We want to build a heavy-lift hexacopter drone for survey contractors and university field teams. They carry scanners and samplers of up to 10 kg to places with no road. One person has to unload it from a van, put it together and change batteries without tools. After a bad landing they should be able to exchange a damaged rotor or leg the same way. Taken apart, no piece may be longer than 850 mm.

It has to stay in EU class C3: under 25 kg at take-off and under 3 m across. It should hover for an hour empty and half an hour with the full 10 kg. No single battery fault may stop the rotors. It will fly in light rain and take the odd 3 g landing, sometimes on one end of a foot. Payloads are up to 450 mm tall and 250 mm wide between the legs. They bolt on with four M5 screws on a 100 mm circle and plug into a 5-pole A-coded M12 socket, which gives them 60 W at under 60 V, and CAN.

We'd make about 50 a year and sell at around €28,000, so parts and labour should stay under €9,000. Go easy on tooling. We're an ordinary small aircraft workshop with lathes, mills, a sheet-metal corner, a composites bench, printers and an electronics room. Nearby suppliers do casting, moulding, extrusion, cutting, coating and circuit boards.

## Design

**What 25 kg asks of six rotors**

At 25 kg each rotor carries 245 N / 6 = 41 N in hover. For gusts and control I want twice that, so I size for 84 N. A 3 g landing puts 25 × 9.81 × 3 / 2 = 368 N on each leg. With 10 kg of payload, the aircraft may weigh 14.9 kg with its batteries.

**Propellers set the span**

An hour of hover calls for large, slow propellers. At 764 mm the ideal power is about 113 W a rotor when empty. At 57 % overall efficiency that makes 1,200 W in all. A 660 mm propeller would shorten the arms but needs about 1,390 W. The same batteries, used to 80 %, would then last 54 minutes.

The motors stand on a circle of about 1,640 mm. They lean 5° sideways by turns, each the way that helps its own yaw torque: 41 N × sin 5° × 0.82 m = 2.9 N m. The lean narrows every second tip gap to 42 mm. With blades open the span is 2.4 m.

A bought outrunner drives each propeller directly. At 100 rpm/V it gives 0.095 N m/A, so 30 A yields 2.85 N m, the peak. Loaded hover takes 417 W a motor at 2,300 rpm. Even without losses that is 1.73 N m, under the rated 1.8. Its two 6802 bearings sit 20 mm apart.

A rigid propeller would lie 764 mm across an arm 742 mm long. I use folding carbon blades, which lie along the tube. Each turns on a 6 mm shoulder screw between a milled aluminium hub and cap, and a squeezed O-ring gives it friction.

**Six batteries between six arms**

One hour at 1,200 W takes 72 cells of 3.6 V and 6 Ah: 1.56 kWh. Twelve in series make 43.2 V, and 50.4 V when full, which stays under 60 V.

One block of 72 cells would be about 205 mm across and 70 mm tall in the middle of the hub, and one fault could stop everything. Instead, six modules of twelve cells drop into the wedges between the arms and work in parallel, each with its own fuses and switches. Peak power is 2.85 N m × 346 rad/s × 6 = 5.9 kW. At 85 % efficiency that draws about 160 A, or 27 A a module; cells and contacts are rated at 40 A.

Each module slides down flared guides onto ledges, meets the power board through a shrouded plug with 0.7 mm of float and is held by a thumb catch.

**Arms that pull out**

Hinged arms would keep their wiring connected. But 646 mm of arm lies beyond the hub's rim, which is 630 mm above the floor, so they can't fold down on the standing aircraft. A damaged one would also need tools. I make the arms plug in.

At full thrust the moment at the socket's mouth is 84 N × 0.6 m = 50 N m. A 40 × 38 mm carbon tube takes it at 50,400 / 1,166 mm³ = 43 MPa. Aluminium tubes of that size would add about 0.45 kg in all, which the mass limit can't spare.

A turned 7075-T6 plug is bonded into the tube and slides into a sleeve on two lands, 38 and 29 mm. A key stands 30° to one side for each direction of rotation, so an arm fits only sockets of its own hand. A sprung lever drops a tooth into the plug, and a late contact keeps the motor off until the tooth is home.

**A thin frame with an open middle**

Each sleeve is bonded into two milled bulkheads, 90 mm apart, between 2 mm plates. The arm's moment puts about 51 N m / 50 mm = 1.0 kN into each plate. Two hollow dowels carry this in shear, about 510 N each, so it doesn't depend on screw friction.

Carbon laminate would save perhaps 0.3 kg, but laser-cut aluminium serves the price better. The top plate is 7075-T6, since only 14 mm of it remains between the central hatch and each battery opening; the bottom plate is 6061-T6.

The boards are rings round the centre. A nylon funnel covers the hatch and lets rain fall straight through. With it off, the flight controller lifts out.

**Legs and payload**

The struts are 30 × 28 mm carbon tube, splayed by 20° to a track of 736 mm. A level 3 g landing bends each at its socket with 368 N × 174 mm = 64 N m, or 100 MPa. A cross pin keeps the skid straight, and a collar with a thumb screw clamps the leg.

The payload's adapter twists into three keyholes in a plate on silicone bushes, and an index plunger locks it. The studs are unevenly spaced, so it enters one way only. Its posts end 528 mm above the floor.

**Making fifty a year**

- **Plates:** laser-cut, with reamed dowel holes and edges broken on the mill.
- **Bulkheads, brackets, levers, hubs:** milled from two sides; tilted bores take another set-up.
- **Sleeves, plugs, leg sockets:** turned, then cross-drilled or milled.
- **Bays, covers, pods, cell holders:** sintered PA12 with walls of about 1.6 mm, so ledges and screw posts need no tool.
- **Battery case:** the one moulding, at 300 a year, in flame-retardant PC-ABS. It has 0.5° of draft, a 1.4 mm wall and ribs for rails.
- **Bought:** motors, blades, carbon tubes, cells, connectors, plunger and rubber parts.

**Wires and heat**

Two 2.5 mm² wires and a four-core lead run inside each arm, with enough slack to draw the speed controller out. The controller sits under the motor seat on a thermal pad. Its tail is held by a nylon cradle. The payload socket has a fused battery feed and its own CAN pair.

**Assembly and service**

The sockets go onto the bottom plate first, then the boards, bays and top plate. Belly cover and funnel close the middle. Payload plate, antennas and legs follow, then arms and batteries. In the field, arms, legs, batteries and payload come off by hand; a damaged rotor is exchanged with its arm.

**Check against the brief**

- **10 kg payload under 25 kg: missed on present estimates.** The budget gives 24.9 kg. Adding up pieces, cables, board parts and glue gives about 15.9 kg empty, so 25.9 kg loaded. Payload is limited to about 9 kg until weight comes off. Carbon plates alone wouldn't cure it. The surplus 1.0 kg, and whatever the changes below add, must come out of the bottom plate and the milled and printed parts, thinned one by one, checked again for strength and weighed. The top plate's ring is stressed too highly to thin.
- **Hover times: both missed at the present weight, and both still to be tested once the weight is off.** At 14.9 kg, 1.56 kWh × 0.8 / 1.2 kW = 62 minutes; with payload, 30 minutes at 2.5 kW, which takes 59 % overall efficiency and leaves nothing to spare. At 15.9 kg the hour needs about 85 % of the charge, so 80 % lasts only 56 minutes until that kilogram is off. With the full 10 kg, 25.9 kg would take about 2.64 kW: 1.56 kWh × 0.8 / 2.64 kW = 28 minutes.
- **Under 3 m across:** met, 2.4 m.
- **Longest piece 850 mm:** met, 744 mm over a skid's caps.
- **No tools in the field:** met. Levers free the arms, thumb screws the legs, catches the batteries and the index plunger the payload. One person can unload it: it weighs about 15.9 kg whole, and less in pieces.
- **Payload room:** met, 528 mm high for the 450 mm asked, and about 315 mm between the leg collars' ears for the 250 mm.
- **Payload mount:** met, four M5 on a 100 mm circle.
- **Payload socket:** to be tested. 60 W takes 1.4 A at 43.2 V, but 1.7 A at 36 V, when the cells are nearly flat. The fuse must therefore be 2.5 A, for 125 V, a rating that the model doesn't give yet: it is loaded to 1.7 / 2.5 = 68 % at most, and stays below the socket's 4 A.
- **One battery fault:** missed at full thrust on present estimates, and to be tested once the fuses and switches are larger. Five modules would carry 58 A / 5 = 12 A each in loaded hover, but up to 38 A at full thrust, for which their fuses are too small.
- **3 g landing: to be tested.** On one end of a skid, the tube sees 368 N × 319 mm / 331 mm³ = 355 MPa beside its tee, and the strut about 143 N m / 639 mm³ = 224 MPa at its socket. I estimate a similar stress to the skid's in the top plate's ring. The tube maker has to state the bending strength of both tubes first; if it leaves no margin, their walls must be thicker.
- **Light rain:** to be tested. The hub is drained, not sealed; the boards are coated.
- **Cost: not costed.** Aluminium plates, bought motors and tubes, and a single mould serve it, but parts and labour have yet to be added up against the €9,000.

Two more weak spots remain. I estimate the arm's first bending mode at 30 to 35 Hz, and hover runs from about 30 Hz empty to 38 Hz loaded, so each propeller is balanced whole. A chipped blade would undo that and could break an arm in flight, so the tube must be wider as well as of stiffer, dearer fibre, until a tap test finds the mode clear above 38 Hz. Full thrust is for moments only: at a lasting 27 A the battery switches would reach about 150 °C, by estimate. Beside lithium cells that can start a fire, so each battery needs more switches in parallel, tested at a lasting 160 A × 43.2 V / 36 V / 5 = 38 A, its share with one module lost and the cells nearly flat. That is 96 % of a battery's two 20 A fuses, which could blow in one battery after another, so they must be larger too.

The model that follows has none of these changes yet, and all three hold up its release: the weight, the arm tubes and the battery switches with their fuses.

design.py (build123d, millimetres) builds the pieces and their assembly, and ends with product, the parts list, where each made piece names the folder of its shop programs. Its other words: bodies: what moves as one, the first standing still; joins: how the copies of a body hold; joints: a tree, each at 0 in the pose drawn; stops: copies that meet at the end of a range; springs: their two ends; cables: drawn only; order: each copy with the way it comes from, and how far; show: about six seconds of the product at work; carries: the load of its use; yearly: how many are made in a year; spec: the ratings, loads, sizes and flows of such a product; drives: what moves each axis; tools: tool points with their payload; balances: it walks, flies, swims or balances. Part 1 of 4:

FILE: design.py
"""Heavy-lift hexacopter: six plug-in arms with folding propellers, six drop-in batteries round an open funnel, two skids."""

import math
from bisect import bisect

from build123d import *


# ---- Layout. Hub heights count from the upper face of the bottom plate; arm stations run along the arm from the hub's centre line.
ARMS = range(6)
FIRST_ARM, ARM_PITCH = -90, 60
LEG_ARMS, POD_ARMS, ANTENNA_BAYS = (1, 4), (0, 2, 3, 5), (2, 5)
HUB_Z = 600
DIHEDRAL, AXIS_Z = 6, 6
MOTOR_LEAN = 5
GLUE = 0.1  # bond line
PRESS = 0.03  # of a dowel in its reamed hole
TAP_DRILL = {2.5: 2.05, 3: 2.5, 4: 3.3, 5: 4.2, 8: 7}
CLEAR = {2.2: 2.6, 2.5: 2.9, 2.9: 3.4, 3: 3.4, 4: 4.5}
PILOT = {2.2: 1.75, 2.9: 2.3}  # for thread-forming screws in nylon

# ---- Hub frame
PLATE_T, FRAME_H = 2, 48
SPOKE_END, SPOKE_HALF = 222.5, 32.6
SCREW_Y = 25.5
POST_R, INNER_R, OUTER_R = 92, 128, 218
LUG_R, LUG_Y = 95, 9.5
SEAT_SCREW_R = 151
NOTCH_R, NOTCH_HALF, NOTCH_CORNER = 156, 19.5, 15
BELLY_HOLE = 160
STANDOFF_R, STANDOFF_D, STANDOFF_H = 92, 4.2, 8
GROMMET_Y, GROMMET_HOLE, GROMMET_BORE, GROMMET_D, GROMMET_LIP = 9, 20, 15, 24, 2
BULKHEAD_HALF, INNER_T, OUTER_T, ARCH_R, CORNER_BEVEL = 30.8, 8, 9, 24, 2
SCALLOP_Y, SCALLOP_H = 23.5, 20  # cable way
FRAME_THREAD, FRAME_DRILL = 9.5, 12
DOWEL_D, DOWEL_BORE, DOWEL_SEAT, DOWEL_PROUD, DOWEL_HOLE = 4, 3.1, 2.7, 1.8, 4.05  # ring dowels round half of the frame's screws locate the sockets and carry the arms' moment
INNER_DOWEL_Y, OUTER_DOWEL_Y = -SCREW_Y, SCREW_Y

# ---- Battery bay
WALL = 1.6
BAY_NOSE, BAY_STEP, BAY_FACE = 99.6, 117.6, 206
SHELF_Z, RIM_H, LEDGE_Z = 10, 4, 22
RAIL_Y, RAIL_W, RAIL_H = 45, 8, 4.5
RAIL_PLAY, GUIDE_W, GUIDE_FLARE, GUIDE_FLARE_H = 0.3, 3, 2.2, 6
POST_D, LUG_H = 7.5, 8
REST_X, REST_Y, REST_L, REST_W = 112, 21.3, 10, 7.4  # under the battery's nose

# ---- Funnel and belly
RIM_R, MOUTH_R, THROAT_R, RIM_Z, THROAT_Z = 88, 56.5, 33, 52, 8
FUNNEL_WAIST = (40, 33)
HATCH_R, FUNNEL_SCREW_R, FUNNEL_BOSS_D = 85.5, 38.5, 7  # the flight controller lifts out through the hatch under the funnel
BELLY_R, BELLY_Z, BELLY_FLANGE_Z, BELLY_RIM_R = 98, -10, -4.8, 86
DRAIN_R, DRAIN_D = 70, 3

# ---- Arm coupling; x counts from the sleeve's mouth
MOUTH = 226.5
TUBE_D, TUBE_BORE = 40, 38
SLEEVE_L, SLEEVE_D, SLEEVE_TAIL_D, SLEEVE_STEP = 106.5, 41.8, 32.8, 66.5
COLLAR_D, COLLAR_L = 44, 5.5
LAND_D, LAND_L, GUIDE_D, GUIDE_L, INSERT_D = 38, 63.5, 29, 90.5, 25
FIT = 0.1  # on the diameter, before hard anodising
PLUG_NOSE, PLUG_LAND, PLUG_RING, SPIGOT_L = 84.5, 58, 2.5, 40
PLUG_BORE, SPIGOT_BORE = 33, 35.4
SEAL_X, SEAL_W, SEAL_ROOT = -75, 2, 26.6  # groove for an O-ring 26 x 1.5
VENT_X, VENT_D = -85.5, 2  # lets out the air and water ahead of the seal
KEY_X, KEY_D, KEY_L, KEY_TOP = -16, 3, 6, 20.7  # the key enters 17.5 before home, the contacts 8.8
KEY_ANGLE = 30  # from the underside, to one side for each hand of rotor: an arm fits only the sockets of its hand
KEYWAY_X, KEYWAY_W, KEYWAY_FLARE = KEY_X - 0.5, 3.1, 2
CLOCK_D, CLOCK_L, CLOCK_SLOT = 2, 4, 2.05  # pins that clock the bonded inserts and the tube
SLEEVE_CLOCK, PLUG_CLOCK, TUBE_CLOCK = (-94, 15.3), (-80.5, 14.3), (3.5, 19.8)  # station, and radius of the pin's outer end; the tube's count from its ends
PINS = [(-5, 4, 3.5), (5, 4, 3.5), *[(y, -6, 1) for y in (-4.5, -1.5, 1.5, 4.5)]]  # y, z, diameter
PIVOT_X, PIVOT_Z, PIVOT_D, PIVOT_L = -26.5, 29, 3, 20
LEVER_T, LEVER_HALF, LEVER_L, BRIDGE_X, TAIL_L, TONGUE_W = 6, 19, 38, -11, 13, 8
TOOTH_X, TOOTH_L, TOOTH_PLAY, NOTCH_Z, NOTCH_L, NOTCH_SLOPE = -17.4, 5, 0.5, 17.4, 6.5, 30
WINDOW_X, WINDOW_L, WINDOW_W, WINDOW_R = -42.5, 10, 10, 2.5
SEAT_R, LEVER_SPRING_X, LEVER_POCKET, LEVER_POCKET_D = 22.5, 9, 5, 6.4
LEVER_SPRING = dict(wire=0.7, outer=6, active_coils=5, free_length=13.3, fitted_length=8.5)  # 13 N as fitted: 3.4 N starts the lever's ring, 5.2 N opens it
LEVER_LIFT = 16

# ---- Motor pod; x counts from the tube's outer end
TUBE_END = 761
MOTOR_X, DECK_TOP, DECK_UNDER, DECK_X, DECK_END, DECK_HALF, DECK_CORNER = 66, 14, 3, 32, 81.5, 16, 5.5
SEAT_RING, SEAT_BORE, SEAT_BORE_END = 2, 35, 26
MOTOR_PCD, MOTOR_HEAD_Z, MOTOR_HEAD_D = 30, 8, 7.5
LEAD_X, LEAD_PITCH, LEAD_HOLE, LEAD_SLEEVE = 37, 6.5, 4.9, (5, 3)
ESC_X, ESC_END, ESC_W, BOARD_T, PAD_T = -78, 79, 28, 1.6, 0.5
ESC_SCREWS, COVER_SCREWS = [(30.5, -10), (30.5, 10)], [(MOTOR_X, -8.5), (MOTOR_X, 8.5)]
ESC_THREAD, ESC_DRILL = 7, 8.5
ESC_FEED = [(ESC_X + 5, -9.5), (ESC_X + 5, 9.5)]
CRADLE_X, CRADLE_END, CRADLE_WALL, CRADLE_GRIP = -90, -32, 1.1, 0.8
FEED_Z, FEED_HOLE = -10.5, 3.8  # where the supply wires pass the cradle's end
TIP_X, TIP_SLANT, COVER_TOP, COVER_HEAD_Z, LENS_T = 73.5, 25, 10, -3, 2

# ---- Motor; z counts from its foot
BELL_D, BELL_Z, BELL_RIM, BELL_TOP, BOSS_D = 92, 12, 32, 39, 32
FOOT_D, FOOT_H = 40, 10
STATOR_D, STATOR_Z, STATOR_H, STATOR_BORE, TEETH, POLES = 83, 16, 10, 56, 36, 42
FLUX_RING_T = 1.5  # the steel ring behind the magnets
SHAFT_D, BEARING_D, BEARING_W, BEARING_Z = 15, 24, 5, (4, 24)  # two 6802
PROP_PCD, PROP_PILOT, PILOT_PLAY = 23, 10, 0.05  # the motor's propeller face: four M3 and a centring boss

# ---- Propeller; z counts from the top of the bell
PIVOT_SPAN, HUB_W, HUB_L = 64, 32, 94
HUB_FOOT, HUB_PLATE, BLOCK_L, CAP_T, CAP_CHAMFER = 3.5, 4, 31, 4.4, 1.5
CAP_SINK_D, BOLT_SINK_D, HUB_POCKET_D = 6, 11, 16
ROOT_D, ROOT_T, ROOT_L, WASHER_T, WASHER_D = 30, 8, 20, 0.8, 24
BUSH_D, BOLT_D, BOLT_SHOULDER, BOLT_RELIEF, CAP_SINK = 8, 6, 16, 2, 2.5
RING_BORE, RING_CORD, RING_POCKET_D, RING_POCKET, ROOT_PLAY = 8, 2.5, 13.2, 1.8, 0.2  # an O-ring, squeezed by a fifth under each root, gives its friction
BLADE_SWING = 95.4  # either way from open, until the root meets the hub's block
# Span, trailing edge, leading edge, pitch, thickness, rise, and how far the section has become an aerofoil.
BLADE = [(ROOT_L, -15, 15, 0, ROOT_T, 0, 0), (45, -17, 16, 11, 6.4, 0, 0.5), (70, -24, 18, 21, 4.8, 1, 0.95), (100, -31, 19.5, 21, 4.6, 2.5, 1),
         (140, -33, 20, 17.5, 4.5, 4.5, 1), (190, -30.5, 20, 14.5, 4, 7.5, 1), (245, -25, 18.5, 12, 3.4, 11, 1), (300, -17, 15, 10, 2.6, 15, 1),
         (336, -11.5, 11.5, 8.5, 2, 18, 1), (350, -9, 8.5, 8, 1.6, 19, 1)]  # pitch and thickness for 41 N at 2300 rpm and 84 N at 3300
BLADE_DRAFT = 1
FOLDED = [(-1, 0, -2), (1, 3, 0), (-4, 5, 4), (6, 1, 1), (-4, 8, 1), (-4, 1, 0)]

# ---- Battery
CASE_SIDE, CASE_NOSE, CASE_STEP, CASE_FACE, CASE_WALL = 33, 100, 118, 199, 1.4
CASE_BOTTOM, NOSE_Z, CASE_TOP, LID_TOP, NOSE_TOP = -35, 15, 56, 65, 62
LID_SIDE, LID_FACE, FACET_X = 31, 201.5, 122
PANEL = (40, 127, 192)
RECESS_X, RECESS_HALF, RECESS_SLANT, RECESS_DEPTH = 166, 11, 21, 1.5
LAMP_X, LAMP_Y, LAMP_PITCH, LAMPS = 156, -7, 6, 5
LAMP_HOLE, LAMP_GUIDE_D = 3.4, 2.6  # the room between them takes up the scatter of both prints, and is filled with clear glue
CHARGE_KEY, CHARGE_KEY_D = (LAMP_X + 2, 20), 9
KEY_FLANGE_D, KEY_FLANGE_T, SWITCH_H = 13, 1, 5
CELL_D, CELL_L, CELL_PITCH, CELL_ROW_X = 21.4, 70.2, 23, 183  # 21700 cells in their sleeves
CELL_CAP_D, INSULATOR = 10, (20.4, 11.5, 0.3)  # the plus cap, and the ring that keeps a link off the can's rim
CELL_PAD_T, CELL_PAD_GAP = 1.5, 1  # foam, free and squeezed
STRING = [(2, -1), (1, -1.5), (0, -2), (0, -1), (1, -0.5), (2, 0), (1, 0.5), (0, 0), (0, 1), (0, 2), (1, 1.5), (2, 1)]  # row and place, in series
LINK_W, LINK_T, TAB_L, HOLDER_LIP, HOLDER_GRIP = 8, 0.5, 9, 1.2, 5
WELLS, WELL_D = [(124, 0), (167, -51.5), (167, 51.5)], 10
CASE_DRAFT, CASE_PARTING, RIB_W = 0.5, 44, 1.4
CASE_ROUND, CASE_FILLET, WELL_FILLET = 2, CASE_WALL / 2, 0.8  # the case's lower edges, and its inside corners
BMS_Z, BMS_SIDE, BMS_NOSE = 45, 36, 110
CATCH_X, CATCH_W, CATCH_L, CATCH_Z, CATCH_TOP, CATCH_TRAVEL = 94, 15, 9.6, 41.8, 59, 4
HOOK_X, HOOK_TOP, BUTTON_Z, CATCH_SPRING_Z, CATCH_POCKET = 96.5, 47.4, 51, 51, 7
CATCH_SPRING = dict(wire=0.5, outer=5, active_coils=7, free_length=15, fitted_length=11)
CONTACT_X, CONTACT_L, CONTACT_W, CONTACT_PITCH, CONTACT_TOP = 109, 9, 26, 4, 28
CONTACT_BLADE, CONTACT_DEPTH, CONTACT_FLOAT, SHROUD_WALL, SHROUD_FLANGE = (6, 0.8), 8.5, 0.7, 1.2, 1.5

# ---- Boards in the hub
POWER_Z, POWER_T, POWER_BORE, POWER_R, POWER_TAB, ARM_TAB = STANDOFF_H - PLATE_T, 2, 43, 88, 115, 98
WIRE_HOLE, BLADE_HOLE = 2.4, 1.8
ARM_FEED_X, ARM_FEED_PITCH, ARM_FEED_LS, ARM_LEAD_AT = 60.5, 7.2, (15.5, 27.5), (82, -14)  # an XT60 socket's pins, its length without and with the plug, and the signal socket
STACK_BAY, STACK_R = 1, (74, 78)  # the sockets of the lead between the boards, lower and upper
DAMPER_R, DAMPER_H, DAMPER_BAYS = 72, 15, (0, 2, 4)
PILOT_BORE, PILOT_R, RIM_SOCKET_Y, PAYLOAD_SOCKET_AT = 46, 84, 12, (76, 20)

# ---- Antenna towers; x counts from the bay's face
TOWER_X, TOWER_R, TOWER_Z, TOWER_TOP = 29, 29, 66, 118
MAST_W, MAST_FLANGE, MAST_FOOT, MAST_SHOULDER = 25, 3.5, -2, 60
MAST_SCREWS = [(y, z) for y in (-16, 16) for z in (5, 36)]
CAP_SCREW_Y, COAX_Z, COAX_GROOVE = 21, 22, (10.5, 14.5)

# ---- Landing gear; depths run down the strut from the bottom plate
LEG_R, LEG_SPLAY = 155, 20
STRUT_D, STRUT_BORE, SKID_D, SKID_BORE, SKID_L = 30, 28, 22, 20, 738
SKID_CAP_D, SKID_CAP_L, SKID_CAP_END = 26, 24, 3
BRACKET_W, WEB_W, BOSS_L, FOOT_T = 40, 14, 46, 6
SOCKET_D, SOCKET_TOP, SOCKET_END, SLIT_W, SLIT_L = 34, 9, 114, 2, 50
CROSS_PIN_AT, CROSS_PIN_D, LEG_PLUG_HEAD, LEG_PLUG_SPIGOT = 20, 4, 17, 30
SOCKET_LIP_D, SOCKET_LIP = 35.5, 1  # keeps the slack collar on
LEG_COLLAR_D, LEG_COLLAR_H, EAR_X, EAR_END, EAR_W = 38, 14, -27, -33, 14
TEE_D, TEE_H, TEE_SLEEVE_D, TEE_L, TEE_SEAT, TEE_EAR_H = 35, 58, 25.5, 100, 13.5, 9
TEE_EAR_X, TEE_EAR_END, TEE_FILLET = -23.5, -27.5, 5.5
TEE_EAR_W, TEE_SAW_D, TEE_SAW_AT = 11, 50, (-39, 41)  # the slit ends in the arc of its saw

# ---- Under the hub
POD_X, POD_END, POD_HALF, POD_Z, POD_FLOOR, DEVICE_X = 157, 211, 30, -26, 2, 186
POD_SCREWS, POD_LUG_T = [(-22, -22), (18, 22)], 4
POD_PEGS, POD_PEG_D = [(-26.5, -26.5), (22.5, 26.5)], 2.5
HANGER_R, HANGER_D, HANGER_L, DAMPER_L, DAMPER_BORE, DAMPER_WAIST = 141, 12, 11, 12, 7, 11
PAYLOAD_T, ADAPTER_T, ADAPTER_PLAY, PAYLOAD_R, PAYLOAD_BORE = 4, 6, 0.3, 76, 44
BAYONET_R, BAYONET_TURN, STUD_D, STUD_HEAD, STUD_HEAD_H = 62, 18, 7, 12, 2.5
STUD_RELIEF, STUD_SLOT, STUD_SLOT_DEPTH = 1.4, 1.5, 1.2
STUD_ANGLES = (0, 125, 235)  # uneven: the adapter enters one way only, the one in which it locks
LOCK_ANGLE, LOCK_THREAD, LOCK_TRAVEL, LOCK_NUT_T, PAYLOAD_PCD = 90, 15, 4, 4, 100
PAYLOAD_POST_L, PAYLOAD_POST_FLATS, PAYLOAD_THREAD = 45, 10, 10  # the payload hangs clear of the lock's knob, a hand on it, and the batteries

LOW = (Align.CENTER, Align.CENTER, Align.MIN)
HIGH = (Align.CENTER, Align.CENTER, Align.MAX)
SUB = Mode.SUBTRACT


def sin(angle):
    return math.sin(math.radians(angle))


def cos(angle):
    return math.cos(math.radians(angle))


def tan(angle):
    return math.tan(math.radians(angle))


def polar(r, angle, across=0):
    return r * cos(angle) - across * sin(angle), r * sin(angle) + across * cos(angle)


def arm_angle(k):
    return FIRST_ARM + k * ARM_PITCH


def bay_angle(k):
    return arm_angle(k) + ARM_PITCH / 2


def on_spokes(r, y=None, arms=ARMS):
    """Places on the hub: one on each spoke's centre line, or a pair either side of it."""
    return [polar(r, arm_angle(k), side) for k in arms for side in ((-y, y) if y else (0,))]


def axis_height(r):
    return AXIS_Z + r * tan(DIHEDRAL)


# ---- Sizes that follow
TOP_Z = FRAME_H + PLATE_T
PIVOT_BORE, TOOTH_Z = PIVOT_D + 0.2, NOTCH_Z + 0.1 - PIVOT_Z
TUBE_L = TUBE_END - MOUTH - PLUG_RING
BAY_POSTS = [polar(POST_R, side * ARM_PITCH / 2, -side * SCREW_Y) for side in (-1, 1)]
BAY_LUGS = [polar(LUG_R, side * ARM_PITCH / 2, -side * LUG_Y) for side in (-1, 1)]
FUNNEL_SCREWS = [polar(FUNNEL_SCREW_R, 120 * i) for i in range(3)]
GROMMETS = [polar(DEVICE_X, arm_angle(k), GROMMET_Y) for k in POD_ARMS]
POD_STANDOFFS = [polar(DEVICE_X + x, arm_angle(k), y) for k in POD_ARMS for x, y in POD_SCREWS]
POD_PEG_HOLES = [polar(DEVICE_X + x, arm_angle(k), y) for k in POD_ARMS for x, y in POD_PEGS]
SOCKET_DOWELS = [(INNER_R, INNER_DOWEL_Y), (OUTER_R, OUTER_DOWEL_Y)]
FRAME_DOWELS = [polar(r, arm_angle(k), y) for k in ARMS for r, y in SOCKET_DOWELS]
STANDOFFS = [polar(STANDOFF_R, bay_angle(k)) for k in ARMS]
DAMPERS = [polar(DAMPER_R, bay_angle(k)) for k in DAMPER_BAYS]
BLADE_YS = [(i - 2.5) * CONTACT_PITCH for i in range(6)]
SHROUD_L, SHROUD_W = (size + 2 * (CONTACT_FLOAT + SHROUD_WALL) for size in (CONTACT_L, CONTACT_W))
TEE_EAR_Z = TEE_H - TEE_EAR_H / 2
PILOT_Z = POWER_Z + POWER_T + DAMPER_H
MOTOR_SCREWS = [polar(MOTOR_PCD / 2, 45 + 90 * i) for i in range(4)]
PROP_SCREWS = [polar(PROP_PCD / 2, 45 + 90 * i) for i in range(4)]
LEADS = [(LEAD_X, i * LEAD_PITCH) for i in (-1, 0, 1)]
ESC_Z = DECK_UNDER - PAD_T
PLATE_TOP = HUB_FOOT + HUB_PLATE
ROOT_Z = PLATE_TOP + ROOT_PLAY + WASHER_T + ROOT_T / 2
CAP_Z = ROOT_Z + ROOT_T / 2 + WASHER_T
BOLT_SINK = CAP_Z + CAP_T - HUB_FOOT - BOLT_SHOULDER  # the nut tightens on the bolt's shoulder
CELLS = [(CELL_ROW_X - row * CELL_PITCH * cos(30), place * CELL_PITCH) for row, place in STRING]
CELL_Z = CASE_BOTTOM + CASE_WALL + CELL_PAD_GAP + HOLDER_LIP
CELL_TOP = CELL_Z + CELL_L
LINKS = list(zip(CELLS, CELLS[1:]))
GAP_X = CELL_PITCH * tan(30)  # from a cell to the gap between it and two neighbours
BMS_SCREWS = [(CELL_ROW_X - GAP_X, -CELL_PITCH), (CELL_ROW_X - GAP_X, CELL_PITCH), (CELLS[5][0] + GAP_X / 2, CELL_PITCH / 2)]
BMS_FEED, BMS_SIGNAL = [(114.5, -17.5), (114.5, 17.5)], (126.5, 14.2)
CATCH_BACK = CASE_NOSE + CASE_WALL + CATCH_L
LEG_L = (HUB_Z - PLATE_T - SKID_CAP_D / 2) / cos(LEG_SPLAY)
STRUT_TOP = SOCKET_TOP + LEG_PLUG_HEAD
PAYLOAD_Z = -PLATE_T - HANGER_L - (DAMPER_L + PAYLOAD_T) / 2
ADAPTER_Z = PAYLOAD_Z - ADAPTER_PLAY - ADAPTER_T
STUDS = [polar(BAYONET_R, angle) for angle in STUD_ANGLES]


def sense_point(i):
    """Where link i's sense wire rises to the board: from an upper link itself, from a lower one through the gap beside it; the last keeps clear of the key's switch."""
    (ax, ay), (bx, by) = LINKS[i]
    along, aside = (0.25 if i == 5 else 0.5, 0) if i % 2 else (0.5, (-1 if i == 10 else 1) * GAP_X / 2 / CELL_PITCH)
    return ax + along * (bx - ax) - aside * (by - ay), ay + along * (by - ay) + aside * (bx - ax)


SENSE = [sense_point(i) for i in range(len(LINKS))]


# ---- Shared features
def wedge(side, nose, face, nose_r, face_r):
    """The plan of a battery: its flanks run beside two arms, at that distance from them."""
    half = [(x * sin(ARM_PITCH / 2) - side) / cos(ARM_PITCH / 2) for x in (nose, face)]
    with BuildSketch(mode=Mode.PRIVATE) as plan:
        Polygon((nose, -half[0]), (face, -half[1]), (face, half[1]), (nose, half[0]), align=None)
        fillet(plan.vertices().group_by(Axis.X)[-1], face_r)
        fillet(plan.vertices().group_by(Axis.X)[0], nose_r)
    return plan.sketch


def slab(plan, z0, z1, mode=Mode.ADD):
    extrude(plan.moved(Pos(0, 0, z0)), amount=z1 - z0, dir=(0, 0, 1), mode=mode)


def drafted(plan, z0, z1, mode=Mode.ADD):
    """A slab that narrows from z0 toward z1; its plan is symmetric about X."""
    extrude(plan.moved(Location((0, 0, z0), (180 * (z1 < z0), 0, 0))), amount=abs(z1 - z0), taper=CASE_DRAFT, mode=mode)


def creases(part):
    """The edges in which two faces meet at an angle."""
    first, found = {}, ShapeList()
    for face in part.faces():
        for edge in face.edges():
            if first.setdefault(edge, face).normal_at(edge @ 0.5).get_angle(face.normal_at(edge @ 0.5)) > 20:
                found.append(edge)
    return found


def block(x0, x1, y0, y1, z0, z1, mode=Mode.ADD):
    with Locations((x0, y0, z0)):
        Box(x1 - x0, y1 - y0, z1 - z0, align=Align.MIN, mode=mode)


def posts(places, d, z0, z1, mode=Mode.ADD):
    with Locations(*[(x, y, z0) for x, y in places]):
        Cylinder(d / 2, z1 - z0, align=LOW, mode=mode)


def rod_x(d, x0, x1, y=0, z=0, mode=Mode.ADD):
    with Locations(Location((x0, y, z), (0, 90, 0))):
        Cylinder(d / 2, x1 - x0, align=LOW, mode=mode)


def rod_y(d, y0, y1, x=0, z=0, mode=Mode.ADD):
    with Locations(Location((x, y0, z), (-90, 0, 0))):
        Cylinder(d / 2, y1 - y0, align=LOW, mode=mode)


def outline(points, plane=Plane.XY):
    with BuildSketch(plane, mode=Mode.PRIVATE) as drawn:
        with BuildLine():
            Polyline(*points, close=True)
        make_face()
    return drawn.sketch


def turn_x(points, mode=Mode.ADD):
    """Revolves a profile of (x, diameter) about X."""
    revolve(outline([(x, d / 2) for x, d in points]), Axis.X, mode=mode)


def turn_z(points, mode=Mode.ADD):
    """Revolves a profile of (z, diameter) about Z."""
    revolve(outline([(d / 2, z) for z, d in points], Plane.XZ), Axis.Z, mode=mode)


def slot_between(a, b, width, mode=Mode.ADD):
    with Locations(((a[0] + b[0]) / 2, (a[1] + b[1]) / 2)):
        SlotCenterToCenter(math.dist(a, b), width, rotation=math.degrees(math.atan2(b[1] - a[1], b[0] - a[0])), mode=mode)


def holes(places, d):
    with Locations(*places):
        Circle(d / 2, mode=SUB)


def radial_hole(d, x, roll=0):
    """Through the wall of a piece that lies along X: in its underside, or so many degrees round from there."""
    with Locations(Location((x, 0, 0), (roll, 0, 0))):
        Cylinder(d / 2, COLLAR_D, align=HIGH, mode=SUB)


def tube(d, bore, length):
    with BuildPart() as part:
        with BuildSketch():
            Circle(d / 2)
            Circle(bore / 2, mode=SUB)
        extrude(amount=length)
    return part.part


def coil(spring):
    return tube(spring["outer"], spring["outer"] - 2 * spring["wire"], spring["fitted_length"])


# ---- Hub
def plate_plan(bay_from):
    with BuildSketch(mode=Mode.PRIVATE) as plan:
        RegularPolygon(SPOKE_END, 6, major_radius=False)
        with PolarLocations(0, 6, bay_angle(0)):
            add(wedge(SPOKE_HALF, bay_from, 300, 4, 1), mode=SUB)
        fillet([v for v in plan.vertices() if math.hypot(v.X, v.Y) > SPOKE_END], 4)
        holes(on_spokes(POST_R, SCREW_Y) + on_spokes(INNER_R, SCREW_Y) + on_spokes(OUTER_R, SCREW_Y), CLEAR[3])
        holes(FRAME_DOWELS, DOWEL_HOLE)
    return plan.sketch


def make_top_plate():
    with BuildPart() as part:
        with BuildSketch():
            add(plate_plan(BAY_NOSE))
            Circle(HATCH_R, mode=SUB)
            with PolarLocations(NOTCH_R + 50, 6, FIRST_ARM):
                RectangleRounded(100, 2 * NOTCH_HALF, NOTCH_CORNER, mode=SUB)  # for the latch
            holes(on_spokes(LUG_R, LUG_Y) + on_spokes(SEAT_SCREW_R), CLEAR[2.9])
        extrude(amount=PLATE_T)
    return part.part


def make_bottom_plate():
    with BuildPart() as part:
        with BuildSketch():
            add(plate_plan(BAY_STEP))
            Circle(BELLY_HOLE / 2, mode=SUB)
            holes(STANDOFFS + POD_STANDOFFS, STANDOFF_D)
            for k in LEG_ARMS:
                slot_between(polar(INNER_R + 38, arm_angle(k)), polar(INNER_R + 22, arm_angle(k)), 26, SUB)  # over the leg's boss
            holes(on_spokes(HANGER_R, arms=POD_ARMS), CLEAR[4])
            holes(GROMMETS, GROMMET_HOLE)
            holes(POD_PEG_HOLES, POD_PEG_D + 0.4)
        extrude(amount=PLATE_T)
    return part.part


def frame_threads(dowel_y):
    """Two M3 in a bulkhead's top edge and two in its bottom edge; one of each pair has a dowel's seat."""
    places = [(0, -SCREW_Y), (0, SCREW_Y)]
    for d, depth in ((3, FRAME_THREAD), (TAP_DRILL[3], FRAME_DRILL)):
        posts(places, d, 0, depth, SUB)
        posts(places, d, FRAME_H - depth, FRAME_H, SUB)
    for z in (0, FRAME_H - DOWEL_SEAT):
        posts([(0, dowel_y)], DOWEL_D - PRESS, z, z + DOWEL_SEAT, SUB)


def ring_dowel(length):
    with BuildPart() as part:
        turn_z([(0, DOWEL_BORE), (0, DOWEL_D - 0.4), (0.4, DOWEL_D), (length - 0.4, DOWEL_D), (length, DOWEL_D - 0.4), (length, DOWEL_BORE)])
    return part.part


def make_frame_dowel():
    return ring_dowel(DOWEL_SEAT + DOWEL_PROUD)


def make_bracket_dowel():
    """It runs on through the plate, into the leg's bracket."""
    return ring_dowel(DOWEL_SEAT + PLATE_T + DOWEL_PROUD)


def on_arm_axis(r):
    return Location((0, 0, axis_height(r)), (0, 90 - DIHEDRAL, 0))


def make_inner_bulkhead():
    with BuildPart() as part:
        with BuildSketch(Plane.YZ):
            with Locations((0, FRAME_H / 2)):
                Rectangle(2 * BULKHEAD_HALF, FRAME_H)
                with GridLocations(2 * SCALLOP_Y + 20, 0, 2, 1):
                    RectangleRounded(20, SCALLOP_H, 4, mode=SUB)
            with Locations((0, FRAME_H - 6)):
                SlotOverall(40, 7, mode=SUB)  # lightening
        extrude(amount=INNER_T / 2, both=True)
        with Locations(on_arm_axis(INNER_R)):
            Cylinder(SLEEVE_TAIL_D / 2 + GLUE, 3 * INNER_T, mode=SUB)
        frame_threads(INNER_DOWEL_Y)
    return part.part


COLLAR_SEAT = MOUTH - COLLAR_L - OUTER_R / cos(DIHEDRAL)  # along the arm, from the outer bulkhead's middle


def make_outer_bulkhead():
    with BuildPart() as part:
        with BuildSketch(Plane.YZ) as plan:
            Rectangle(2 * BULKHEAD_HALF, FRAME_H, align=(Align.CENTER, Align.MIN))
            with Locations((0, axis_height(OUTER_R))):
                Circle(ARCH_R)
            fillet([v for v in plan.vertices() if abs(v.Y - FRAME_H) < 0.01 and abs(v.X) < ARCH_R], 6)
        extrude(amount=OUTER_T / 2, both=True)
        chamfer(part.edges().filter_by(Axis.Z).group_by(Axis.X)[-1], CORNER_BEVEL)
        with Locations(on_arm_axis(OUTER_R)):
            Cylinder(SLEEVE_D / 2 + GLUE, 3 * OUTER_T, mode=SUB)
            with Locations((0, 0, COLLAR_SEAT)):
                Cylinder(COLLAR_D / 2 + GLUE, OUTER_T, align=LOW, mode=SUB)
        frame_threads(OUTER_DOWEL_Y)
    return part.part


SLEEVE_OUTSIDE = [(-SLEEVE_L, SLEEVE_TAIL_D - 1), (0.5 - SLEEVE_L, SLEEVE_TAIL_D), (-SLEEVE_STEP, SLEEVE_TAIL_D), (-SLEEVE_STEP, SLEEVE_D - 1),
                  (0.5 - SLEEVE_STEP, SLEEVE_D), (-COLLAR_L, SLEEVE_D), (-COLLAR_L, COLLAR_D), (0, COLLAR_D)]
SLEEVE_INSIDE = [(0, LAND_D + 1.2), (-0.6, LAND_D), (-LAND_L, LAND_D), (-LAND_L, GUIDE_D + 1.2), (-LAND_L - 1.5, GUIDE_D), (-GUIDE_L, GUIDE_D), (-GUIDE_L, INSERT_D)]


KEY_HOLE, CLOCK_HOLE = KEY_D - 0.01, CLOCK_D - 0.01  # the hard anodising closes them by 0.025 more


def arm_sleeve(hand):
    """hand: 1 for an anticlockwise rotor."""
    with BuildPart() as part:
        turn_x(SLEEVE_OUTSIDE + SLEEVE_INSIDE + [(-SLEEVE_L, INSERT_D)])
        with BuildSketch():
            with Locations((WINDOW_X, 0)):
                RectangleRounded(WINDOW_L, WINDOW_W, WINDOW_R)  # for the latch's tooth
        extrude(amount=COLLAR_D, mode=SUB)
        with BuildSketch(Plane.XY.rotated((hand * KEY_ANGLE, 0, 0))):
            slot_between((KEYWAY_X, 0), (5, 0), KEYWAY_W)  # keyway
            Polygon(*[(x, side * (KEYWAY_W / 2 + KEYWAY_FLARE + x)) for x, side in ((-KEYWAY_FLARE, -1), (0, -1), (0, 1), (-KEYWAY_FLARE, 1))], align=None)
        extrude(amount=-COLLAR_D, mode=SUB)
        radial_hole(VENT_D, VENT_X)
        radial_hole(CLOCK_HOLE, SLEEVE_CLOCK[0])
    return part.part


def make_arm_sleeve_cw():
    return arm_sleeve(-1)


def make_arm_sleeve_ccw():
    return arm_sleeve(1)


def make_latch_seat():
    """A saddle on the sleeve; x = 0 under the lever's pin."""
    step, end = -SLEEVE_STEP - PIVOT_X, 15.5
    under_plate = (Pos(MOUTH + PIVOT_X, 0, 0).inverse() * Rot(0, DIHEDRAL, 0) * Pos(SEAT_SCREW_R, 0, FRAME_H - AXIS_Z))
    with BuildPart() as part:
        rod_x(2 * SEAT_R, step - 2, end)
        block(step - 2, end, -SEAT_R, SEAT_R, -SEAT_R, 12.5, SUB)
        block(step - 11, step - 0.2, -7, 7, 13, PIVOT_Z)
        with Locations(under_plate):
            Box(30, 30, 10, align=LOW, mode=SUB)
            Hole(PILOT[2.9] / 2, 9)
        for side in (-1, 1):
            y0, y1 = sorted((side * (TONGUE_W / 2 + 0.25), side * PIVOT_L / 2))
            block(-4.5, 4.5, y0, y1, 15, PIVOT_Z)
            rod_y(9, y0, y1, z=PIVOT_Z)
            block(TOOTH_X + 1, BRIDGE_X, side * 10 - 2.5, side * 10 + 2.5, 15, PIVOT_Z - LEVER_T / 2)  # the lever's rests
        block(4.5, end, -TONGUE_W / 2, TONGUE_W / 2, 15, SEAT_R)
        posts([(LEVER_SPRING_X, 0)], LEVER_SPRING["outer"] - 2 * LEVER_SPRING["wire"] - 0.6, SEAT_R, SEAT_R + 1.5)  # locates the spring
        rod_y(PIVOT_BORE, -PIVOT_L, PIVOT_L, z=PIVOT_Z, mode=SUB)
        rod_x(SLEEVE_D + GLUE, step - 0.2, end, mode=SUB)
        rod_x(SLEEVE_TAIL_D + GLUE, step - 11, step, mode=SUB)
        block(WINDOW_X - PIVOT_X - WINDOW_L / 2, WINDOW_X - PIVOT_X + WINDOW_L / 2, -WINDOW_W / 2, WINDOW_W / 2, 0, PIVOT_Z, SUB)
    return part.part


def lever_plan():
    with BuildSketch(mode=Mode.PRIVATE) as plan:
        with Locations((-LEVER_L, 0)):
            Rectangle(LEVER_L + BRIDGE_X, 2 * LEVER_HALF, align=(Align.MIN, Align.CENTER))
            fillet(plan.vertices().group_by(Axis.X)[0], NOTCH_CORNER)
        with Locations((BRIDGE_X, 0)):
            Rectangle(TAIL_L - BRIDGE_X, TONGUE_W, align=(Align.MIN, Align.CENTER))
        fillet([v for v in plan.vertices() if abs(v.X - BRIDGE_X) < 0.01], 3.5)
        with BuildSketch(mode=SUB) as eye:
            with Locations((6.5 - LEVER_L, 0)):
                Rectangle(TOOTH_X + LEVER_L - 6.5, 2 * LEVER_HALF - 12, align=(Align.MIN, Align.CENTER))
            fillet(eye.vertices().group_by(Axis.X)[-1], 3.5)
            fillet(eye.vertices().group_by(Axis.X)[0], 9)
    return plan.sketch


def make_latch_lever():
    with BuildPart() as part:
        slab(lever_plan(), -LEVER_T / 2, LEVER_T / 2)
        block(TOOTH_X, TOOTH_X + TOOTH_L, -TONGUE_W / 2, TONGUE_W / 2, TOOTH_Z, 0)
        rod_y(PIVOT_D - PRESS, -TONGUE_W, TONGUE_W, mode=SUB)
        posts([(LEVER_SPRING_X, 0)], LEVER_POCKET_D, -LEVER_T / 2, LEVER_POCKET - LEVER_T / 2, SUB)
    return part.part


def make_lever_spring():
    return coil(LEVER_SPRING)


def bay_shell(rim_h):
    side = SPOKE_HALF - WALL
    room = wedge(SPOKE_HALF, BAY_NOSE, BAY_FACE - WALL, 4, 1.5)
    with BuildPart() as part:
        with BuildSketch():
            add(wedge(side, BAY_NOSE - WALL, BAY_FACE, 5, 1))
            for x, y in BAY_POSTS:
                slot_between((x, y), (BAY_NOSE + 3, math.copysign(20, y)), POST_D)
            add(room, mode=SUB)
        extrude(amount=FRAME_H)
        with BuildSketch(mode=Mode.PRIVATE) as rim:
            add(room)
            add(wedge(SPOKE_HALF - 1, BAY_NOSE - 1, CASE_FACE + 0.4, 1, 9.5), mode=SUB)
        slab(rim.sketch, 0, rim_h)
        slab(wedge(side + 0.5, BAY_NOSE - 1, BAY_STEP, 5, 0.5), SHELF_Z, SHELF_Z + WALL)
        slab(wedge(side + 0.5, BAY_STEP - WALL, BAY_STEP, 0.3, 0.3), 0, SHELF_Z)
        with Locations((REST_X, -REST_Y), (REST_X, REST_Y)):  # these stand on the bottom plate, and keep the battery's weight off its contacts
            Box(REST_L, REST_W, NOSE_Z, align=LOW)
        with BuildSketch(Plane.XY.offset(FRAME_H)):
            for post, lug in zip(BAY_POSTS, BAY_LUGS):
                slot_between(post, lug, POST_D - 0.5)
        extrude(amount=-LUG_H)
        half, top = RAIL_W / 2 + RAIL_PLAY, FRAME_H - RIM_H
        way_in = [(half, LEDGE_Z), (half, top - GUIDE_FLARE_H), (half + GUIDE_FLARE, top), (half + GUIDE_FLARE, FRAME_H)]
        for y in (-RAIL_Y, RAIL_Y):  # a ledge and two flared guides for each rail
            block(CASE_FACE + 0.4, BAY_FACE - 1, y - half - GUIDE_W, y + half + GUIDE_W, LEDGE_Z - 4, top)
            extrude(outline([(y + side * dy, z) for side in (1, -1) for dy, z in way_in[::side]], Plane.YZ.offset(CASE_FACE)), amount=BAY_FACE - WALL - CASE_FACE, dir=(1, 0, 0), mode=SUB)
        block(BAY_NOSE - 4, BAY_STEP - WALL, -17.6, 17.6, 0, SHELF_Z, SUB)  # over the power board's tab
        block(CONTACT_X - CONTACT_L / 2 - 0.5, CONTACT_X + CONTACT_L / 2 + 0.5, -CONTACT_W / 2 - 0.5, CONTACT_W / 2 + 0.5, SHELF_Z, NOSE_Z, SUB)
        block(BAY_NOSE - 4, BAY_NOSE + 1, -CATCH_W / 2 - 1, CATCH_W / 2 + 1, CATCH_Z - 2, FRAME_H, SUB)
        posts(BAY_POSTS + BAY_LUGS, PILOT[2.9], 0, FRAME_H, SUB)
    return part.part


def make_battery_bay():
    with BuildPart() as part:
        add(bay_shell(RIM_H))
    return part.part


def make_antenna_bay():
    """Its outer wall is thick for its whole height, to carry the tower."""
    inner = BAY_FACE - WALL
    with BuildPart() as part:
        add(bay_shell(FRAME_H - RIM_H))
        for y, z in MAST_SCREWS:
            rod_x(PILOT[2.9], CASE_FACE, BAY_FACE, y, z, SUB)
        block(inner, BAY_FACE, -4, 4, COAX_Z - 6, COAX_Z + 8, SUB)  # the aerial lead comes in, drops, and runs along a groove into the spoke
        block(CASE_FACE, inner, -4, 12, COAX_GROOVE[0], COAX_Z + 8, SUB)
        with BuildSketch(mode=Mode.PRIVATE) as groove:
            add(wedge(SPOKE_HALF, CASE_FACE - 20, inner, 1, 1.5))
            split(bisect_by=Plane.XZ, keep=Keep.BOTTOM)
        slab(groove.sketch, *COAX_GROOVE, SUB)
        with Locations(Rot(0, 0, ARM_PITCH / 2)):
            with Locations((196, -SPOKE_HALF + WALL / 2, 13)):
                Box(28, 2 * WALL, 8, mode=SUB)
    return part.part


def make_funnel():
    """Its rim lies over the hatch in the top plate; three screws from below draw it down."""
    waist, spigot = (FUNNEL_WAIST[0] + WALL, FUNNEL_WAIST[1] - 0.7), HATCH_R - 0.3
    with BuildPart() as part:
        with BuildSketch(Plane.XZ):
            with BuildLine():
                ThreePointArc((MOUTH_R, RIM_Z), FUNNEL_WAIST, (THROAT_R, THROAT_Z))
                Polyline((THROAT_R, THROAT_Z), (THROAT_R, BELLY_Z), (THROAT_R + WALL - 0.5, BELLY_Z), (THROAT_R + WALL, BELLY_Z + 0.5), (THROAT_R + WALL, THROAT_Z))
                ThreePointArc((THROAT_R + WALL, THROAT_Z), waist, (MOUTH_R + 0.7, RIM_Z - WALL))
                Polyline((MOUTH_R + 0.7, RIM_Z - WALL), (spigot - WALL, RIM_Z - WALL), (spigot - WALL, FRAME_H - 2), (spigot - 0.5, FRAME_H - 2), (spigot, FRAME_H - 1), (spigot, TOP_Z),
                         (RIM_R, TOP_Z), (RIM_R, RIM_Z - 1), (RIM_R - 1.5, RIM_Z), (MOUTH_R, RIM_Z))
            make_face()
        revolve(axis=Axis.Z)
        with BuildSketch(Plane.XY.offset(BELLY_Z + WALL)):
            for at in FUNNEL_SCREWS:
                slot_between((0, 0), at, FUNNEL_BOSS_D)
            Circle(THROAT_R + WALL / 2, mode=SUB)
            holes(FUNNEL_SCREWS, PILOT[2.9])
        extrude(amount=LUG_H + 2)
    return part.part


def make_belly_cover():
    dish, neck = BELLY_HOLE - 4, 2 * (THROAT_R + WALL + 0.3)
    with BuildPart() as part:
        turn_z([(BELLY_Z, neck), (BELLY_Z, dish - 10), (BELLY_FLANGE_Z, dish), (BELLY_FLANGE_Z, 2 * BELLY_RIM_R), (-PLATE_T, 2 * BELLY_RIM_R), (-PLATE_T, dish), (BELLY_Z + WALL, dish - 11.5), (BELLY_Z + WALL, neck)])
        with BuildSketch(Plane.XY.offset(BELLY_FLANGE_Z)):
            with PolarLocations((BELLY_RIM_R + STANDOFF_R) / 2, 6, bay_angle(0)):
                SlotCenterToCenter(STANDOFF_R - BELLY_RIM_R, 2 * (BELLY_R - STANDOFF_R))
            holes(STANDOFFS, CLEAR[3])
        extrude(amount=-PLATE_T - BELLY_FLANGE_Z)
        posts(FUNNEL_SCREWS, CLEAR[2.9], BELLY_Z, 0, SUB)
        posts(on_spokes(DRAIN_R), DRAIN_D, BELLY_Z, 0, SUB)  # the hub is drained, not sealed
    return part.part


def make_grommet():
    """z = 0 on the plate's upper face."""
    with BuildPart() as part:
        with Locations((0, 0, GROMMET_LIP / 2), (0, 0, -PLATE_T - GROMMET_LIP / 2)):
            Cylinder(GROMMET_D / 2, GROMMET_LIP)
        fillet(part.edges(), 0.4 * GROMMET_LIP)
        Cylinder(GROMMET_HOLE / 2, PLATE_T, align=HIGH)
        Hole(GROMMET_BORE / 2)
    return part.part


def make_power_board():
    with BuildPart() as part:
        with BuildSketch() as plan:
            Circle(POWER_R)
            with PolarLocations(POWER_TAB - 20, 6, bay_angle(0)):
                RectangleRounded(40, 34, 2)
            with PolarLocations(ARM_TAB - 15, 6, FIRST_ARM):
                RectangleRounded(30, 40, 2)
            fillet([v for v in plan.vertices() if abs(math.hypot(v.X, v.Y) - POWER_R) < 0.01], 1.5)
            Circle(POWER_BORE, mode=SUB)
            holes(STANDOFFS + DAMPERS, 3.2)
            holes([polar(CONTACT_X, bay_angle(k), y) for k in ARMS for y in BLADE_YS], BLADE_HOLE)
        extrude(amount=POWER_T)
    return part.part


def make_flight_controller():
    with BuildPart() as part:
        with BuildSketch():
            Circle(PILOT_R)
            Circle(PILOT_BORE, mode=SUB)
            holes(DAMPERS, 3.2)
        extrude(amount=BOARD_T)
    return part.part


# ---- Antenna towers
def tower_plan(r):
    with BuildSketch(mode=Mode.PRIVATE) as plan:
        with Locations((TOWER_X, 0)):
            RegularPolygon(r, 6, rotation=30)
        fillet(plan.vertices(), 2)
    return plan.sketch


CAP_SCREWS = [(TOWER_X, -CAP_SCREW_Y), (TOWER_X, CAP_SCREW_Y)]


def make_antenna_mast():
    reach, floor = TOWER_X + TOWER_R * cos(30), TOWER_Z - 3
    with BuildPart() as part:
        extrude(outline([(0, MAST_FOOT), (MAST_FLANGE, MAST_FOOT), (reach, MAST_SHOULDER), (reach, floor), (MAST_FLANGE, floor), (MAST_FLANGE, FRAME_H - 4), (0, FRAME_H - 4)], Plane.XZ), amount=MAST_W / 2, both=True)
        with BuildSketch(Plane.YZ):
            with Locations((0, FRAME_H / 2 - 3)):
                RectangleRounded(41, 42, 4)
            holes(MAST_SCREWS, CLEAR[2.9])
        extrude(amount=MAST_FLANGE)
        slab(tower_plan(TOWER_R), floor, TOWER_Z)
        slab(tower_plan(TOWER_R - WALL / cos(30) - 0.25), TOWER_Z, TOWER_Z + 2)  # centres the cap
        posts(CAP_SCREWS, 7.5, TOWER_Z, TOWER_Z + 2, SUB)
        posts(CAP_SCREWS, CLEAR[2.9], floor, TOWER_Z, SUB)
        extrude(outline([(MAST_FLANGE + WALL, 4), (reach - 3, MAST_SHOULDER - 1), (reach - 3, floor - 1), (MAST_FLANGE + WALL, floor - 1)], Plane.XZ), amount=MAST_W / 2 - WALL, both=True, mode=SUB)
        posts([(TOWER_X, 0)], 12, floor - 2, TOWER_Z + 2, SUB)
        block(0, MAST_FLANGE + WALL + 1, -4, 4, COAX_Z - 4, COAX_Z + 14, SUB)
    return part.part


def make_antenna_cap():
    with BuildPart() as part:
        slab(tower_plan(TOWER_R), 0, TOWER_TOP - TOWER_Z)
        fillet(part.edges().group_by(Axis.Z)[-1], 1.5)
        slab(tower_plan(TOWER_R - WALL / cos(30)), 0, TOWER_TOP - TOWER_Z - WALL, SUB)
        posts(CAP_SCREWS, 7, 0, 9)
        for side in (-1, 1):
            block(TOWER_X - 1.5, TOWER_X + 1.5, *sorted((side * CAP_SCREW_Y, side * (TOWER_R - 2))), 2.3, 9)
        posts(CAP_SCREWS, PILOT[2.9], 0, 9, SUB)
    return part.part


def make_gnss_antenna():
    with BuildPart() as part:
        Cylinder(13.5, 44, align=LOW)
        fillet(part.edges().group_by(Axis.Z)[-1], 4)
        Cylinder(4, 8, align=HIGH)
    return part.part


# ---- Under the hub
def make_spoke_pod():
    """x = 0 at its device, z = 0 on the bottom plate."""
    x0, x1, depth = POD_X - DEVICE_X, POD_END - DEVICE_X, -PLATE_T - POD_Z
    with BuildPart() as part:
        block(x0, x1, -POD_HALF, POD_HALF, -depth, 0)
        fillet(part.edges().filter_by(Axis.Z), 6)
        chamfer(part.edges().group_by(Axis.Z)[0], 1.5)
        with BuildSketch():
            with Locations(((x0 + x1) / 2, 0)):
                RectangleRounded(x1 - x0 - 2 * WALL, 2 * (POD_HALF - WALL), 4.5)
            with Locations(*[(x + math.copysign(3, x), y + math.copysign(3, y)) for x, y in POD_SCREWS]):
                RectangleRounded(16, 16, 5, mode=SUB)
        extrude(amount=POD_FLOOR - depth, mode=SUB)
        posts(POD_PEGS, POD_PEG_D, 0, DOWEL_PROUD)
        chamfer(part.edges().group_by(Axis.Z)[-1], 0.4)
        posts(POD_SCREWS, 6.6, -depth, -POD_LUG_T, SUB)
        posts(POD_SCREWS, CLEAR[3], -POD_LUG_T, 0, SUB)
        posts([(0, 0)], 12.4, -depth, 0, SUB)
        posts([(x0 + 8, 0)], DRAIN_D, -depth, 0, SUB)
    return part.part


def panel_device(face_d, face_h, mouth_d=0):
    """A sealed unit for a 12 mm panel hole, thread M12 x 1; it looks down from z = 0."""
    with BuildPart() as part:
        Cylinder(face_d / 2, face_h, align=HIGH)
        chamfer(part.edges().group_by(Axis.Z)[0], 0.6)
        Cylinder(6, 10, align=LOW)
        posts([(0, 0)], 8, 10, 13)
        if mouth_d:
            posts([(0, 0)], mouth_d, -face_h, -face_h + 0.8, SUB)
    return part.part


def make_stop_button():
    return panel_device(15, 3, 9)


def make_range_sensor():
    return panel_device(18, 6, 12)


def make_payload_socket():
    return panel_device(16, 9, 10)

def make_radio_antenna():
    return panel_device(26, 10)


def make_panel_nut():
    return nut(12, 14, 2)


HANGER = [(0, HANGER_D - 1), (-0.5, HANGER_D), (0.5 - HANGER_L, HANGER_D), (-HANGER_L, HANGER_D), (-HANGER_L, DAMPER_BORE), (0.5 - HANGER_L - DAMPER_L, DAMPER_BORE), (-HANGER_L - DAMPER_L, DAMPER_BORE - 1)]
HANGER_THREAD, HANGER_DRILL = 8, HANGER_L + DAMPER_L


def make_payload_hanger():
    with BuildPart() as part:
        turn_z(HANGER + [(-HANGER_DRILL, 4), (HANGER_THREAD - HANGER_DRILL, 4), (HANGER_THREAD - HANGER_DRILL, TAP_DRILL[4]), (-HANGER_THREAD, TAP_DRILL[4]), (-HANGER_THREAD, 4), (0, 4)])
    return part.part


def make_payload_damper():
    """One of a pair, which meet in the plate's hole; z = 0 there."""
    with BuildPart() as part:
        posts([(0, 0)], 16, PAYLOAD_T / 2, DAMPER_L / 2 + 0.3)
        fillet(part.edges().group_by(Axis.Z)[-1], 1.5)
        posts([(0, 0)], DAMPER_WAIST, 0.1, PAYLOAD_T / 2)
        Hole(DAMPER_BORE / 2 - 0.1)
    return part.part


def make_damper_washer():
    return tube(16, 4.3, 1)


def make_payload_plate():
    hangers = on_spokes(HANGER_R, arms=POD_ARMS)
    with BuildPart() as part:
        with BuildSketch() as plan:
            Circle(PAYLOAD_R)
            for at in hangers:
                slot_between((0, 0), at, 20)
            fillet([v for v in plan.vertices() if abs(math.hypot(v.X, v.Y) - PAYLOAD_R) < 0.01 and abs(v.Y) > 1], 8)
            Circle(PAYLOAD_BORE, mode=SUB)
            holes(hangers, DAMPER_WAIST)
            for angle in STUD_ANGLES:  # keyholes
                SlotArc(Edge.make_circle(BAYONET_R, start_angle=angle, end_angle=angle + BAYONET_TURN), STUD_D + 0.3, mode=SUB)
                holes([polar(BAYONET_R, angle + BAYONET_TURN)], STUD_HEAD + 1)
            holes([polar(BAYONET_R, LOCK_ANGLE)], 4.4)
        extrude(amount=PAYLOAD_T)
    return part.part


PAYLOAD_HOLES = [polar(PAYLOAD_PCD / 2, 45 + 90 * i) for i in range(4)]


def make_payload_adapter():
    with BuildPart() as part:
        with BuildSketch():
            Circle(PAYLOAD_PCD / 2 + 8)
            for at in STUDS + [polar(BAYONET_R, LOCK_ANGLE)]:
                slot_between((0, 0), at, 18)
            Circle(PAYLOAD_PCD / 2 - 8, mode=SUB)
            holes(STUDS, 4)
            holes(PAYLOAD_HOLES, 5)  # four M5 on a 100 mm circle take the payload's posts
            holes([polar(BAYONET_R, LOCK_ANGLE)], 8)
        extrude(amount=ADAPTER_T)
    return part.part


def make_payload_post():
    """z = 0 on the adapter's underside; the payload is screwed to its lower end."""
    with BuildPart() as part:
        with BuildSketch():
            RegularPolygon(PAYLOAD_POST_FLATS / 2, 6, major_radius=False)
        extrude(amount=-PAYLOAD_POST_L)
        turn_z([(0, 0), (0, 5), (ADAPTER_T - 0.5, 5), (ADAPTER_T, 4), (ADAPTER_T, 0)])
        posts([(0, 0)], 5, -PAYLOAD_POST_L, PAYLOAD_THREAD - PAYLOAD_POST_L, SUB)
    return part.part


STUD_NECK = PAYLOAD_T + ADAPTER_PLAY
STUD_TOP = STUD_NECK + STUD_HEAD_H
STUD_SIDE = [(-ADAPTER_T, 3), (0.5 - ADAPTER_T, 4), (0, 4), (0, STUD_D), (STUD_NECK, STUD_D), (STUD_NECK, STUD_HEAD - 1), (STUD_NECK + 0.5, STUD_HEAD)]


def make_bayonet_stud():
    with BuildPart() as part:
        turn_z([(STUD_SIDE[0][0], 0), *STUD_SIDE, (STUD_TOP, STUD_HEAD), (STUD_TOP, 0)])
        turn_z([(0, 3), (0, STUD_D), (-STUD_RELIEF, STUD_D), (-STUD_RELIEF, 3)], SUB)  # thread relief
        block(-STUD_HEAD, STUD_HEAD, -STUD_SLOT / 2, STUD_SLOT / 2, STUD_TOP - STUD_SLOT_DEPTH, STUD_TOP, SUB)  # for a screwdriver
    return part.part


def make_plunger_body():
    with BuildPart() as part:
        Cylinder(4, LOCK_THREAD, align=HIGH)
        with BuildSketch():
            RegularPolygon(5, 6, major_radius=False)
        extrude(amount=5)
        Cylinder(2.03, 60, mode=SUB)
    return part.part


def make_plunger_pin():
    with BuildPart() as part:
        turn_z([(-19, 0), (-19, 3.4), (-18.7, 4), (5.3, 4), (5.3, 11), (11, 11.5), (15, 18), (19, 18), (22.3, 10), (22.3, 0)])
    return part.part


# ---- Landing gear
def down_leg(depth, across=0):
    """A point of the leg's plane, from the leg's root."""
    return depth * sin(LEG_SPLAY) + across * cos(LEG_SPLAY), across * sin(LEG_SPLAY) - depth * cos(LEG_SPLAY)


BRACKET_FEET = [(INNER_R - LEG_R - 4.5, INNER_R - LEG_R + 4.5), (OUTER_R - LEG_R - 4.5, OUTER_R - LEG_R + 4.5)]
BRACKET_DOWELS = [(r - LEG_R, y) for r, y in SOCKET_DOWELS]


def boss_plan():
    half, x0 = BRACKET_W / 2, BRACKET_FEET[0][0]
    heel, knee = (BRACKET_FEET[0][1], -FOOT_T - 4), down_leg(CROSS_PIN_AT - 6, -half)
    with BuildSketch(mode=Mode.PRIVATE) as plan:
        Polygon((x0, 0), (x0, -FOOT_T), heel, knee, down_leg(BOSS_L, -half), down_leg(BOSS_L, half), (half / cos(LEG_SPLAY), 0), align=None)
        fillet([v for v in plan.vertices() if min(math.dist((v.X, v.Y), at) for at in (heel, knee)) < 0.01], 8)
    return plan.sketch


def web_plan():
    half, x1 = BRACKET_W / 2, BRACKET_FEET[1][1]
    with BuildSketch(mode=Mode.PRIVATE) as plan:
        Polygon((0, 0), down_leg(BOSS_L, half - 1), down_leg(BOSS_L, half), (x1, -FOOT_T), (x1, 0), align=None)
        with BuildSketch(mode=SUB) as window:
            Polygon(down_leg(12, half + 1), down_leg(BOSS_L - 6, half + 1), (x1 - 5, -4.5), align=None)
            fillet(window.vertices(), 5.5)
    return plan.sketch


def make_leg_bracket():
    with BuildPart() as part:
        extrude(Plane.XZ * boss_plan(), amount=BRACKET_W / 2, both=True)
        extrude(Plane.XZ * web_plan(), amount=WEB_W / 2, both=True)
        for x0, x1 in BRACKET_FEET:
            block(x0, x1, -BULKHEAD_HALF, BULKHEAD_HALF, -FOOT_T, 0)
            posts([((x0 + x1) / 2, y) for y in (-SCREW_Y, SCREW_Y)], CLEAR[3], -FOOT_T, 0, SUB)
        posts(BRACKET_DOWELS, DOWEL_HOLE, -DOWEL_SEAT, 0, SUB)
        with Locations(Rot(0, -LEG_SPLAY, 0) * Pos(0, 0, -SOCKET_TOP)):
            Cylinder(SOCKET_D / 2, BOSS_L, align=HIGH, mode=SUB)
        rod_y(CROSS_PIN_D - PRESS, -BRACKET_W, BRACKET_W, *down_leg(CROSS_PIN_AT), mode=SUB)
    return part.part


SOCKET_L, SOCKET_BORE = SOCKET_END - SOCKET_TOP, STRUT_D + 0.2
SOCKET_OUTSIDE = [(0, SOCKET_D - GLUE - 1), (-0.5, SOCKET_D - GLUE), (SOCKET_LIP - SOCKET_L, SOCKET_D - GLUE), (SOCKET_LIP - SOCKET_L, SOCKET_LIP_D), (-SOCKET_L, SOCKET_LIP_D)]
SOCKET_INSIDE = [(-SOCKET_L, SOCKET_BORE + 1.2), (0.6 - SOCKET_L, SOCKET_BORE), (0, SOCKET_BORE)]


def make_leg_socket():
    with BuildPart() as part:
        turn_z(SOCKET_OUTSIDE + SOCKET_INSIDE)
        rod_y(CROSS_PIN_D + 0.1, -SOCKET_D, SOCKET_D, z=SOCKET_TOP - CROSS_PIN_AT, mode=SUB)
        with BuildSketch(Plane.YZ):
            slot_between((0, SLIT_L - SOCKET_L), (0, -SOCKET_L - 5), SLIT_W)
        extrude(amount=-SOCKET_D, mode=SUB)
    return part.part


def collar_plan():
    with BuildSketch(mode=Mode.PRIVATE) as plan:
        Circle(LEG_COLLAR_D / 2)
        Rectangle(-EAR_END, EAR_W, align=(Align.MAX, Align.CENTER))
        fillet([v for v in plan.vertices() if abs(abs(v.Y) - EAR_W / 2) < 0.01 and v.X > EAR_END + 1], 4.5)
        fillet(plan.vertices().group_by(Axis.X)[0], 1.5)
        Circle((SOCKET_D - GLUE) / 2, mode=SUB)
    return plan.sketch


def make_leg_collar():
    with BuildPart() as part:
        slab(collar_plan(), -LEG_COLLAR_H / 2, LEG_COLLAR_H / 2)
        block(EAR_END, 0, -SLIT_W / 2, SLIT_W / 2, -LEG_COLLAR_H, LEG_COLLAR_H, SUB)
        rod_y(CLEAR[4], -EAR_W, 0, EAR_X, mode=SUB)
        rod_y(4, 0, EAR_W, EAR_X, mode=SUB)
    return part.part


def make_thumb_screw():
    with BuildPart() as part:
        turn_z([(-14, 0), (-14, 3.2), (-13.6, 4), (0, 4), (0, 8), (4, 8), (4, 12), (7.5, 12), (7.5, 0)])
    return part.part


LEG_PLUG = [(0, STRUT_D - 2), (-1, STRUT_D), (-LEG_PLUG_HEAD, STRUT_D), (-LEG_PLUG_HEAD, STRUT_BORE - 2 * GLUE),
            (0.5 - LEG_PLUG_HEAD - LEG_PLUG_SPIGOT, STRUT_BORE - 2 * GLUE), (-LEG_PLUG_HEAD - LEG_PLUG_SPIGOT, STRUT_BORE - 2 * GLUE - 1)]
LEG_PLUG_BORE, FORK_W, FORK_DEPTH = 25, CROSS_PIN_D + 0.15, CROSS_PIN_AT - SOCKET_TOP + 2.5


def make_leg_plug():
    with BuildPart() as part:
        turn_z(LEG_PLUG + [(LEG_PLUG[-1][0], LEG_PLUG_BORE), (0, LEG_PLUG_BORE)])
        block(-FORK_W / 2, FORK_W / 2, -STRUT_D, STRUT_D, -FORK_DEPTH, 0, SUB)
    return part.part


def make_leg_strut():
    return tube(STRUT_D, STRUT_BORE, LEG_L - TEE_SEAT - STRUT_TOP)


def make_skid():
    return tube(SKID_D, SKID_BORE, SKID_L)


TEE_BORE, TEE_SKID_BORE = STRUT_D + 2 * GLUE, SKID_D + 2 * GLUE
